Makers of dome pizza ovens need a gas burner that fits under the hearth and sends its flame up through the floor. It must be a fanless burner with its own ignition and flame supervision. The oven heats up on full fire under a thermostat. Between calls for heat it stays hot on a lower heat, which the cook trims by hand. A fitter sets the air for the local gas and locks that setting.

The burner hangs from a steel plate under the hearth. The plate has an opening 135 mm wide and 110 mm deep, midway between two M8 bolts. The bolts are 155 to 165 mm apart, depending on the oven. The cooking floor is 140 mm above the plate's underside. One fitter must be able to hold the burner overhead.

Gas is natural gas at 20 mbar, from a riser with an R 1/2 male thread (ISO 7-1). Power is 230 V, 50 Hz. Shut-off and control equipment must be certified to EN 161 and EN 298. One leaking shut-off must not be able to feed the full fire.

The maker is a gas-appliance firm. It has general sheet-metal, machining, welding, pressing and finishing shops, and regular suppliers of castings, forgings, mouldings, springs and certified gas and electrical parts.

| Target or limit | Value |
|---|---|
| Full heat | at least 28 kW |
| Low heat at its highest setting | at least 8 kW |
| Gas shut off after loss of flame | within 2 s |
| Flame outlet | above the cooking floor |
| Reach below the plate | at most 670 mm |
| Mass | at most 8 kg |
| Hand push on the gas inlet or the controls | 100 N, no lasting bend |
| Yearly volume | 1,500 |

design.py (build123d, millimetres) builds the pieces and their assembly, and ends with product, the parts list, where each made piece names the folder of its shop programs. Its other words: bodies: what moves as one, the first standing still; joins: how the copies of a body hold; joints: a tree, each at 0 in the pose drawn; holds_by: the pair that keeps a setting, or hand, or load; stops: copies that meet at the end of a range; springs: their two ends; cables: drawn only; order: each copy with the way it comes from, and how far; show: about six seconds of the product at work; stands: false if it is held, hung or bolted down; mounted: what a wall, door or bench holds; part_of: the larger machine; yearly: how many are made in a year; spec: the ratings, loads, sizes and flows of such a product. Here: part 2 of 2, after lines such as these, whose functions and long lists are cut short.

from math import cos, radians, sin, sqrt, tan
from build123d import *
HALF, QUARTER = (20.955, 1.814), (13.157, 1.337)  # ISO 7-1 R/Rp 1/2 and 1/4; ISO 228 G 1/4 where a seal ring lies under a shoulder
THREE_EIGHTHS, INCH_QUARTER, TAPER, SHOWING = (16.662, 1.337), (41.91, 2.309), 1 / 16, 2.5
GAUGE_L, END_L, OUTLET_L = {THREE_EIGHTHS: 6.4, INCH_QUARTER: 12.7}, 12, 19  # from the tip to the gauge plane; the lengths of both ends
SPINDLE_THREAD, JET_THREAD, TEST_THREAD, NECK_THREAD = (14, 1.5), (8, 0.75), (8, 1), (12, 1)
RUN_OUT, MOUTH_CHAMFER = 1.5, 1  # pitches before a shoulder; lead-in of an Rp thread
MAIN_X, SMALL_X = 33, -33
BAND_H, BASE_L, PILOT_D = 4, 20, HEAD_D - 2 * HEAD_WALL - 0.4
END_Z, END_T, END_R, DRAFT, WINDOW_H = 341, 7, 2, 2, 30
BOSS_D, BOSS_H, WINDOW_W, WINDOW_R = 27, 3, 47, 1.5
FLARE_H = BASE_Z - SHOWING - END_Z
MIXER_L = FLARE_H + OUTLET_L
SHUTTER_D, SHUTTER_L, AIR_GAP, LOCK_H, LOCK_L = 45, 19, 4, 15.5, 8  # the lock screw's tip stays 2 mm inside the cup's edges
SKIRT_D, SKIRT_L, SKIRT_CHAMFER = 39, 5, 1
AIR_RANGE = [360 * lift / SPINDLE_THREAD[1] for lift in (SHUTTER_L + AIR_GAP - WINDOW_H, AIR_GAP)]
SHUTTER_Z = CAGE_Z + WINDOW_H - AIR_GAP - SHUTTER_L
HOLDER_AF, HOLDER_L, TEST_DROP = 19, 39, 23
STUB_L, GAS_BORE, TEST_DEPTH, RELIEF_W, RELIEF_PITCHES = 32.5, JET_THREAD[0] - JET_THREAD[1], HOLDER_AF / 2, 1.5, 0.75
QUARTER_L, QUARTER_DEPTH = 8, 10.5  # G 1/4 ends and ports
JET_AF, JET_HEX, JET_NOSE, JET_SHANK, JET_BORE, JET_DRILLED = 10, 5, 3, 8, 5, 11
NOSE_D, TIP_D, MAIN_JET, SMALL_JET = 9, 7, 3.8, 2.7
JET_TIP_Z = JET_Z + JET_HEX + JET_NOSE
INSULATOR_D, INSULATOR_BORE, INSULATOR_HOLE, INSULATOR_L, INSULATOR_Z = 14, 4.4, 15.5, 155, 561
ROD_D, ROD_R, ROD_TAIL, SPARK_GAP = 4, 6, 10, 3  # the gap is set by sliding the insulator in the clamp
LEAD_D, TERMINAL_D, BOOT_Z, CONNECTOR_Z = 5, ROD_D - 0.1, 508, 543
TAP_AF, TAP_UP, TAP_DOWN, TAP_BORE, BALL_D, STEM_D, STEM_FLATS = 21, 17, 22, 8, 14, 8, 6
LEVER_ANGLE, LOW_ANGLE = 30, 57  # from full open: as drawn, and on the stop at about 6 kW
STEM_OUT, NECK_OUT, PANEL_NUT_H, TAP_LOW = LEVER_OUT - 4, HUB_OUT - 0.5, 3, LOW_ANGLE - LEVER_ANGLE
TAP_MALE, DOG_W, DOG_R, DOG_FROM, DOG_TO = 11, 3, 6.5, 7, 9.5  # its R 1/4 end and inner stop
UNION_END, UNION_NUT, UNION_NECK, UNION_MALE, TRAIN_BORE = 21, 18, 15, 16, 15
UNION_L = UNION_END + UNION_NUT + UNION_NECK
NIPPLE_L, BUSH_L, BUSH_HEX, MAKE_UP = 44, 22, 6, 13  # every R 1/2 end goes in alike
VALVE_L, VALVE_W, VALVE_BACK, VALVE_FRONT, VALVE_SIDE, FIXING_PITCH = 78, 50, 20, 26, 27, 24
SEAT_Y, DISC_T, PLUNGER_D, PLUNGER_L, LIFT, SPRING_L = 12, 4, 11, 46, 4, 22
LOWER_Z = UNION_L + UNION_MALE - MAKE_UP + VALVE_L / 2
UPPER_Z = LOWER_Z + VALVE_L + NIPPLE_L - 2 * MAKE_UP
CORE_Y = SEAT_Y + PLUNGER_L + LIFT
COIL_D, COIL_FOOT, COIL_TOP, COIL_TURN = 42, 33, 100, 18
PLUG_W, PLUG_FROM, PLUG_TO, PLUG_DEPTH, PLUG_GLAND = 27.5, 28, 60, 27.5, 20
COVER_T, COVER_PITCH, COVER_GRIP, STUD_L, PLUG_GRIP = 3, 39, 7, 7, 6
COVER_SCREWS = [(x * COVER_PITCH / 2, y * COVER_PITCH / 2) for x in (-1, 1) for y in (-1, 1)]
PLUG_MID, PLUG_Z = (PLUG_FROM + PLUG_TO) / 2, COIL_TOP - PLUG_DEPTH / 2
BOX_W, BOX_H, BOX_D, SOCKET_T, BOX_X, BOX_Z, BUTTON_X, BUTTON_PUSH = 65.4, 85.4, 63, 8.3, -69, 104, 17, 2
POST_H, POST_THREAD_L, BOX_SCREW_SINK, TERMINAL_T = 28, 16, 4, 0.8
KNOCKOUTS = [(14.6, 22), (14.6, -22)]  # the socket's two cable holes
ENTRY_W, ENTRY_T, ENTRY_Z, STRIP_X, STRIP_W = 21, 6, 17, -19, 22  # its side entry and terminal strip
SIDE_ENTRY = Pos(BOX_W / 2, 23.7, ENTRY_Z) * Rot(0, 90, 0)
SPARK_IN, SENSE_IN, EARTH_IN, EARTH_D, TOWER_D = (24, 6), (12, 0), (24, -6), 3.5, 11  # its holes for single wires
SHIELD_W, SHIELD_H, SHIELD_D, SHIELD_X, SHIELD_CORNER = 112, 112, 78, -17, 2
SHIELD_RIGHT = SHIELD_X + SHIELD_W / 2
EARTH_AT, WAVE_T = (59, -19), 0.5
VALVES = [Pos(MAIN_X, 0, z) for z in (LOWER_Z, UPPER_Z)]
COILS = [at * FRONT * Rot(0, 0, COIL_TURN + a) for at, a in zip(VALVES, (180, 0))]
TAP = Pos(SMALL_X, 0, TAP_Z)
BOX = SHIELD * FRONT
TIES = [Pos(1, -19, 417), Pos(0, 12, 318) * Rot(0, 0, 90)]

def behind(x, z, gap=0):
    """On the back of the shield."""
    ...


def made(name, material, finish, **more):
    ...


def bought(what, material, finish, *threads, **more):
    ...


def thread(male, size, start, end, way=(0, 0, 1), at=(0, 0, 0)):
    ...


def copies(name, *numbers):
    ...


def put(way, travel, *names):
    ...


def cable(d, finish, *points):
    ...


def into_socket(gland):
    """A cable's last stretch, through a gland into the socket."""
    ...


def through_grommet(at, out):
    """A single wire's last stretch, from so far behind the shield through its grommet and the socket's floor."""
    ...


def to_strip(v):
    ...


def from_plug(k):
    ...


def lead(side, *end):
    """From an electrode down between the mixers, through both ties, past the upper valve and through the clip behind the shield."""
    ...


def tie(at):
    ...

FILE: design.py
ABOVE, BELOW, FORE, AFT, EAST, WEST = (0, 0, 1), (0, 0, -1), (0, -1, 0), (0, 1, 0), (1, 0, 0), (-1, 0, 0)
STEEL, PLATE, STAINLESS, BRASS, YELLOW = "mild steel S235", "structural steel S355", "stainless steel 304", "brass C360", "#f2a81d paint"
VALVE = "gas solenoid valve EN 161 class A, Rp 1/2, normally closed, 230 V 14 W, with earth pin"

CONTROL = "burner control box EN 298, 230 V 10 VA, with igniter, flame amplifier, fuse and lit reset button"
BALL_TAP = "mini gas ball valve R 1/4 x G 1/4, panel mounting, with built-in quarter-turn stops"
ROD_STOCK = f"FeCrAl electrode wire 1.4767, {ROD_D} mm"
SPARK_TERMINAL = "push-on electrode terminal with silicone cap and sleeve"
VALVE_PARTS = ("Valve body", "Valve cover", "Valve plunger", "Valve spring", "Valve coil")
HOLDER_THREADS = [thread(True, THREE_EIGHTHS, SHOWING, END_L), thread(False, JET_THREAD, STUB_L - JET_SHANK, STUB_L),
                  thread(True, SPINDLE_THREAD, END_L + RUN_OUT * SPINDLE_THREAD[1], STUB_L)]
INLET, GREY = (MAIN_X, 0, 3), "#c4c6c8 plastic"

product = {
    "name": "Twin-tube gas burner for a pizza oven",
    "yearly": 1500,
    "pieces": {
        **made("Flange", PLATE, YELLOW), **made("Head", STEEL, YELLOW), **made("Pad", STEEL, YELLOW), **made("Shield", PLATE, YELLOW),
        **made("Head base", STEEL, YELLOW, threads=[thread(False, INCH_QUARTER, MOUTH_CHAMFER, BASE_L)]),
        **made("Mixer", "aluminium A356", YELLOW, threads=[thread(False, THREE_EIGHTHS, 0, END_T + BOSS_H), thread(True, INCH_QUARTER, FLARE_H, MIXER_L)]),
        **made("Shutter", "aluminium 6061-T6", "aluminium", threads=[thread(False, SPINDLE_THREAD, SKIRT_L, SHUTTER_L)]),
        **made("Flame plate", STAINLESS, "stainless steel"), **made("Retention ring", STAINLESS, "stainless steel"),
        **made("Clamp", STAINLESS, "stainless steel"), **made("Tap plate", STAINLESS, "stainless steel"),
        **made("Main holder", BRASS, "brass", threads=[*HOLDER_THREADS, thread(True, THREE_EIGHTHS, HOLDER_L + SHOWING, HOLDER_L + END_L, BELOW)]),
        **made("Small holder", BRASS, "brass", threads=HOLDER_THREADS),
        **made("Main injector", BRASS, "brass", threads=[thread(True, JET_THREAD, -RELIEF_W, -JET_SHANK)]),
        **made("Small injector", BRASS, "brass", threads=[thread(True, JET_THREAD, -RELIEF_W, -JET_SHANK)]),
        **made("Spark rod", "stainless steel 430", "#6b6660 steel", stock=ROD_STOCK),
        **made("Sensing rod", "stainless steel 430", "#6b6660 steel", stock=ROD_STOCK),
        **made("Branch pipe", "copper", "copper"),
        "Shutter screw": {"bought": f"ISO7045 M3x{LOCK_L}"}, "Lever screw": {"bought": "ISO7045 M3x8"}, "Clamp screw": {"bought": "ISO7045 M5x25"},
        "Shield screw": {"bought": "ISO7045 M5x10"}, "Socket screw": {"bought": "ISO7045 M4x12"}, "Box screw": {"bought": "ISO7045 M4x40"},
        "Earth screw": {"bought": "ISO7045 M4x10"}, "Nut": {"bought": "ISO4032 M4"}, "Gland": {"bought": "GLAND M16"}, "Clip screw": {"bought": "ISO7045 M4x6"},
        "Earth washer": {"bought": "DIN137 M4"},
        "Spring washer": bought("conical spring washer DIN 2093 A10, 10 x 5.2 x 0.5, stainless 1.4568", "stainless spring steel 301", "stainless steel"),
        "Lead grommet": bought(f"grommet for a cable of {LEAD_D}", "silicone", "black rubber"),
        "Earth grommet": bought(f"grommet for a cable of {EARTH_D}", "silicone", "black rubber"),
        "Lead clip": bought("nylon P-clip for two cables of 5", "PA6", "black plastic"),
        "Earth terminal": bought("crimp ring terminal M4, earth", "copper", "tin"),
        "Insulator": bought(f"alumina insulator tube {INSULATOR_D} x {INSULATOR_L}", "ceramic", "white ceramic", grams=85),
        "Sensing terminal": bought("push-on electrode terminal with silicone boot", "silicone", "black rubber"),
        "Spark terminal": bought(SPARK_TERMINAL, "silicone", "#d8342f rubber"),
        "Terminal sleeve": bought(SPARK_TERMINAL, "silicone", "black rubber"),
        "Test nipple": bought("pressure test nipple M8x1 with sealing screw", "brass", "brass", thread(True, TEST_THREAD, 0, -5)),
        "Inlet test nipple": bought("pressure test nipple G 1/4 with sealing screw", "brass", "brass", thread(True, QUARTER, 0, -QUARTER_L)),
        "Tap body": bought(BALL_TAP, "brass", "nickel", thread(True, QUARTER, TAP_UP, TAP_UP + TAP_MALE),
                           thread(False, QUARTER, -TAP_DOWN, QUARTER_DEPTH - TAP_DOWN), thread(True, NECK_THREAD, TAP_AF / 2, NECK_OUT, FORE)),
        "Tap ball": bought(BALL_TAP, "brass", "chrome", thread(False, (3, 0.5), STEM_OUT - 8, STEM_OUT, FORE)),
        "Tap nut": bought("panel nut M12x1", "steel", "blackened steel", thread(False, NECK_THREAD, 0, PANEL_NUT_H)),
        "Tap lever": bought("lever for a mini ball valve", "PA6-GF30", "black plastic"),
        "Compression fitting": bought("straight compression fitting G 1/4 x 8, bored through, with seal ring", "brass", "nickel", thread(True, QUARTER, 0, QUARTER_L)),
        "Elbow": bought("adjustable compression elbow 8 x 8, with standpipe", "brass", "nickel"),
        "Reducing bush": bought("reducing bush R 1/2 x Rp 3/8, galvanised", "steel", "zinc steel",
                                thread(False, THREE_EIGHTHS, 0, -END_L), thread(True, HALF, -BUSH_HEX, -BUSH_L)),
        "Nipple": bought("hexagon nipple R 1/2, galvanised", "steel", "zinc steel", *[thread(True, HALF, 4, NIPPLE_L / 2, way) for way in (ABOVE, BELOW)]),
        "Union": bought("cone-seat union Rp 1/2 x R 1/2, galvanised malleable iron", "cast iron", "zinc steel",
                        thread(False, HALF, 0, UNION_MALE), thread(True, HALF, UNION_L, UNION_L + UNION_MALE)),
        "Blanking plug": bought("socket plug G 1/4 with seal", "steel", "zinc steel", thread(True, QUARTER, 0, -QUARTER_L)),

        "Valve body": bought(VALVE, "aluminium", "#aaa39b aluminium",
                             *[thread(False, HALF, VALVE_L / 2, VALVE_L / 2 - UNION_MALE - 1, way) for way in (ABOVE, BELOW)],
                             *[thread(False, QUARTER, VALVE_SIDE, VALVE_SIDE - QUARTER_L, way) for way in (EAST, WEST)],
                             *[thread(False, (5, 0.8), VALVE_BACK, VALVE_BACK - 9, AFT, (s * FIXING_PITCH / 2, 0, 0)) for s in (-1, 1)],
                             *[thread(False, (4, 0.7), VALVE_FRONT, VALVE_FRONT - COVER_GRIP - 2, FORE, (x, 0, z)) for x, z in COVER_SCREWS]),
        "Valve cover": bought(VALVE, "steel", "zinc steel", thread(True, (8, 1), COIL_TOP, COIL_TOP + STUD_L),
                              *[thread(True, (4, 0.7), VALVE_FRONT, VALVE_FRONT - COVER_GRIP, at=p) for p in COVER_SCREWS]),
        "Valve plunger": bought(VALVE, "stainless steel 430", "stainless steel"),
        "Valve spring": bought(VALVE, "stainless spring steel 301", "stainless steel"),
        "Valve coil": bought(VALVE, "PBT-GF30", "#34353a plastic",
                             thread(False, (3, 0.5), PLUG_FROM, PLUG_FROM - PLUG_GRIP - 2, FORE, (0, 0, PLUG_Z)), grams=260),
        "Coil cap": bought("domed coil nut M8x1", "aluminium", "aluminium", thread(False, (8, 1), 0, STUD_L + 2)),
        "Valve plug": bought("valve plug EN 175301-803 form A with gland", "PA6-GF30", "#26272b plastic",
                             thread(True, (3, 0.5), PLUG_FROM, PLUG_FROM - PLUG_GRIP, FORE, (0, 0, PLUG_Z)), grams=25),
        "Socket": bought("ten-way screw-terminal socket for a burner control box, with separate high-tension terminal", "PA6-GF30 V0", "black plastic",
                         thread(False, (4, 0.7), POST_H - POST_THREAD_L, POST_H), thread(False, (16, 1.5), 0, ENTRY_T, WEST, SIDE_ENTRY.position),
                         *[thread(False, (16, 1.5), 0, SOCKET_T, at=p) for p in KNOCKOUTS], grams=70),
        "Control box": bought(CONTROL, "PC-ABS V0", "black plastic", grams=190),
        "Reset button": bought(CONTROL, "PC", "#8f101a plastic"),
    },
    "bodies": {"frame": [], "tap": ["Tap ball-1", "Tap lever-1", "Lever screw-1"], "main shutter": ["Shutter-1"], "small shutter": ["Shutter-2"],
               "lower plunger": ["Valve plunger-1"], "upper plunger": ["Valve plunger-2"], "button": ["Reset button-1"]},

    "joins": [
        # Every gas thread is made up with anaerobic gas sealant, which also locks it, and the venturis with heat-resisting paste; listed as threads only
        # TIG welds, all made from outside. Each head is seal-welded to its base on the bench and dressed, then stitched to the flange;
        # the pad's weld stops short of the insulators. No bead is drawn
        *[[f"Head-{n}", f"Head base-{n}", "weld"] for n in (1, 2)],
        *[[c, "Flange-1", "weld"] for c in ("Head base-1", "Head base-2", "Pad-1")],
        *[["Pad-1", c, "weld"] for c in copies("Head", 1, 2)],
        # The ledge carries the plate; one tack keeps it in and leaves it free to grow. The ring goes on after that,
        # centred by three jig pins in the plate's outer holes, and is tacked on its inside at both ends of the plate's rib
        *[[f"Flame plate-{n}", f"{b}-{n}", "weld"] for b in ("Retention ring", "Head") for n in (1, 2)],
        # Ceramic cement
        ["Spark rod-1", "Insulator-1", "glue"], ["Sensing rod-1", "Insulator-2", "glue"],
        ["Spark terminal-1", "Spark rod-1", "press"], ["Sensing terminal-1", "Sensing rod-1", "press"],
        # Screwed down to 0.3 Nm, about 270 N each, with heat-resisting thread lock. Disc springs and plate give 0.2, of which heat takes 0.02
        *[["Clamp-1", c, "clamp"] for c in copies("Insulator", 1, 2)],
        ["Compression fitting-1", "Branch pipe-1", "crimp"], ["Elbow-1", "Branch pipe-1", "crimp"], ["Compression fitting-2", "Elbow-1", "crimp"],
    ],
    "joints": [
        {"name": "tap", "type": "hinge", "on": "frame", "moves": "tap", "at": TAP.position, "axis": AFT,
         "range": [-LEVER_ANGLE, TAP_LOW], "holds_by": ["Tap ball-1", "Tap body-1"]},  # the friction of its seats
        *[{"name": f"{flame} air", "type": "screw", "pitch": SPINDLE_THREAD[1], "on": "frame", "moves": f"{flame} shutter", "at": (x, 0, SHUTTER_Z),
           "axis": ABOVE, "range": AIR_RANGE, "holds_by": [f"Shutter screw-{n}", f"Shutter-{n}"]}
          for flame, x, n in (("main", MAIN_X, 1), ("small", SMALL_X, 2))],
        *[{"name": f"{which} valve", "type": "slide", "on": "frame", "moves": f"{which} plunger", "at": at.position, "axis": FORE, "range": [0, LIFT]}
          for which, at in zip(("lower", "upper"), VALVES)],
        {"name": "reset", "type": "slide", "on": "frame", "moves": "button", "at": (BOX * Pos(BUTTON_X, 0, BOX_D)).position, "axis": AFT, "range": [0, BUTTON_PUSH]},
    ],
    "stops": [
        {"joint": "tap", "at": TAP_LOW, "between": ["Tap lever-1", "Tap plate-1"]},
        {"joint": "tap", "at": -LEVER_ANGLE, "between": ["Tap ball-1", "Tap body-1"]},
        *[{"joint": f"{flame} air", "at": at, "between": [f"Shutter-{n}", f"Mixer-{n}"]} for flame, n in (("main", 1), ("small", 2)) for at in AIR_RANGE],
        *[{"joint": f"{which} valve", "at": at, "between": [f"Valve plunger-{n}", f"{piece}-{n}"]} for which, n in (("lower", 1), ("upper", 2))
          for at, piece in ((0, "Valve body"), (LIFT, "Valve cover"))],
    ],
    "springs": [{"copy": f"Valve spring-{n}", "from": ["frame", (MAIN_X, -CORE_Y, z)],
                 "to": [f"{which} plunger", (MAIN_X, SPRING_L - CORE_Y, z)]} for which, n, z in (("lower", 1, LOWER_Z), ("upper", 2, UPPER_Z))],
    "cables": [
        # The spark lead ends in its own tower, 25 mm and a wall away from the terminal strip; the flame lead ends on the strip
        lead(1, ((-4, 54, 98), AFT), ((-24.5, 76, 104), (-1, 0, 0.3)), *through_grommet(SPARK_IN, 31), ((BOX * Pos(*SPARK_IN, POST_H - 4)).position, FORE)),
        lead(-1, ((-13, 48, 92), (0, 1, -0.3)), ((-35, 68, 93), (-1, 0, 0.3)), *through_grommet(SENSE_IN, 22), to_strip(-10)),
        *[tie(at) for at in TIES],
        # Three-core flex to each valve: live, neutral and the earth of its body
        cable(7, GREY, from_plug(0), ((-25, 2, 168), (-0.4, 0.4, 1)), ((-84, 34, 207), (-1, 0.3, 0)), ((-122, 56, 160), (0, 0.5, -1)),
              ((-84, 76, 128), (1, 0, -0.2)), *into_socket(behind(*KNOCKOUTS[0])), to_strip(10)),
        cable(7, GREY, from_plug(1), ((62, 4, 162), (0.1, 1, 0.4)), ((40, 38, 160), (-1, 0.2, -0.5)), ((8, 21, 141), (-0.2, -1, -0.7)),
              *into_socket(BOX * SIDE_ENTRY), to_strip(34)),
        # Five cores from the oven's panel, behind its switch and 3.15 A fuse: live, neutral, earth and the thermostat's pair
        cable(8.5, GREY, ((-120, 76, 70), (1, 0, 0.2)), *into_socket(behind(*KNOCKOUTS[1])), to_strip(-26)),
        # Earth wire to the shield's stud, whose seat is masked from the paint
        cable(EARTH_D, "green plastic", ((behind(*EARTH_AT) * Pos(-15, 0, 2)).position, WEST), ((-36, 38, 80), AFT), ((-40.5, 48, 89), (-0.5, 0, 1)),
              *through_grommet(EARTH_IN, 15), to_strip(-16)),
    ],
    "order": [
        {"put": ["Flange-1"]},
        *[step for n in (1, 2) for step in (
            {"group": f"head {n}", "steps": [{"put": [f"Head base-{n}"]}, put(ABOVE, 30, f"Head-{n}"),
                                             put(ABOVE, 30, f"Flame plate-{n}"), put(ABOVE, 20, f"Retention ring-{n}")]},
            put(ABOVE, 20, f"@head {n}"))],
        put(FORE, 60, "Pad-1"),
        # The welded body is painted now, with the threads, the pad's face, the heads' mouths and their rims masked
        *[step for n, flame, side in ((1, "Main", EAST), (2, "Small", WEST)) for step in (
            put(BELOW, 30, f"Mixer-{n}"), put(side, 60, f"Shutter-{n}"),
            {"group": f"jet {n}", "steps": [{"put": [f"{flame} holder-1"]}, put(ABOVE, 20, f"{flame} injector-1"), put(FORE, 20, f"Test nipple-{n}")]},
            put(BELOW, 50, f"@jet {n}"), put(FORE, 20, f"Shutter screw-{n}"))],
        put(BELOW, 25, "Tap body-1", "Tap ball-1"), put(BELOW, 20, "Compression fitting-1"),
        put(FORE, 40, "Tap plate-1"), put(FORE, 25, "Tap nut-1"), put(FORE, 25, "Tap lever-1"), put(FORE, 20, "Lever screw-1"),
        put(BELOW, 25, "Branch pipe-1"), put(BELOW, 25, "Reducing bush-1"),
        {"group": "gas train", "steps": [
            {"put": [f"{part}-2" for part in VALVE_PARTS]}, put(WEST, 25, "Compression fitting-2"), put(WEST, 25, "Elbow-1"),
            put(EAST, 20, "Blanking plug-2"), put(ABOVE, 30, "Union-2"),
            put(BELOW, 30, "Nipple-1"), put(BELOW, 60, *[f"{part}-1" for part in VALVE_PARTS]),
            put(WEST, 20, "Blanking plug-1"), put(EAST, 20, "Inlet test nipple-1"), put(BELOW, 30, "Union-1")]},
        put(BELOW, 40, "@gas train"),  # the upper union's loose end goes on the bush first and its nut draws the train up
        put(FORE, 20, *copies("Coil cap", 1, 2)), *[put(-Plane(at).y_dir, 10, f"Valve plug-{n}") for n, at in enumerate(COILS, 1)],
        *[step for n, rod in ((1, "Spark rod-1"), (2, "Sensing rod-1")) for step in (
            {"group": f"electrode {n}", "steps": [{"put": [f"Insulator-{n}"]}, put(ABOVE, 180, rod)]}, put(ABOVE, 280, f"@electrode {n}"))],
        put(FORE, 50, "Clamp-1"), put(FORE, 20, *copies("Spring washer", 1, 2)), put(FORE, 40, *copies("Clamp screw", 1, 2)),
        put(BELOW, 30, "Spark terminal-1", "Terminal sleeve-1"), put(BELOW, 30, "Sensing terminal-1"),
        {"group": "control", "steps": [
            {"put": ["Shield-1"]}, put(AFT, 20, *copies("Lead grommet", 1, 2), "Earth grommet-1"),
            put(FORE, 90, "Socket-1"), put(FORE, 90, *copies("Socket screw", 1, 2)), put(AFT, 20, *copies("Gland", 1, 2)), put(EAST, 20, "Gland-3"),
            put(AFT, 20, "Earth terminal-1"), put(AFT, 20, "Earth screw-1"), put(FORE, 20, "Earth washer-1"), put(FORE, 20, "Nut-1")]},
        put(AFT, 110, "@control"), put(AFT, 20, *copies("Shield screw", 1, 2)), put(AFT, 20, "Lead clip-1"), put(AFT, 20, "Clip screw-1"),
        put(FORE, 90, "Control box-1", "Reset button-1"), put(FORE, 60, "Box screw-1"),
    ],
    "show": [
        {"move": {"main air": -1440, "small air": -1440}, "seconds": 1}, {"move": {"main air": -360, "small air": 0}, "seconds": 0.8},
        {"move": {"tap": TAP_LOW}, "seconds": 0.6}, {"light": True, "seconds": 0.5},  # the lockout lamp in the button
        {"move": {"reset": BUTTON_PUSH}, "seconds": 0.3}, {"move": {"reset": 0}, "light": False, "seconds": 0.3},
        {"move": {"tap": -LEVER_ANGLE}, "seconds": 1}, {"move": {"lower valve": LIFT}, "seconds": 0.5}, {"move": {"upper valve": LIFT}, "seconds": 0.5},
        {"move": {"upper valve": 0, "tap": 0}, "seconds": 1},
    ],
    "stands": False,
    "mounted": ["Flange-1"],
    "part_of": "pizza oven",
    "spec": {
        "volts": 230, "watts": 38, "ip": 40, "size": [None, None, 817],
        "hot": {"Flame plate-1": 450, "Flame plate-2": 450},  # the rods' tips reach 900 and the heads' rims 400, their lower ends far less
        "mates": [["Union-1", "G1/2"]],  # Rp 1/2, of the same diameter and pitch
        # A hand's push on the inlet and on the shield, a finger on the lever
        "loads": [*[{"on": "Union-1", "newtons": 100, "way": way} for way in (AFT, EAST)],
                  {"on": "Shield-1", "newtons": 100, "way": AFT, "at": (BOX_X + SHIELD_RIGHT - SHIELD_W, VALVE_BACK, BOX_Z)}, {"joint": "tap", "newtons": 50}],
        "flows": [
            {"of": "natural gas", "bar": 0.02, "in": INLET, "out": (MAIN_X, 0, JET_TIP_Z - 1), "bore": MAIN_JET,
             "open": {"lower valve": LIFT, "upper valve": LIFT}, "shut": {"lower valve": 0, "upper valve": 0}},
            {"of": "natural gas", "bar": 0.02, "in": INLET, "out": (SMALL_X, 0, JET_TIP_Z - 1), "bore": SMALL_JET,
             "open": {"lower valve": LIFT, "tap": -LEVER_ANGLE}, "shut": {"lower valve": 0, "tap": -LEVER_ANGLE}},
        ],
    },
}
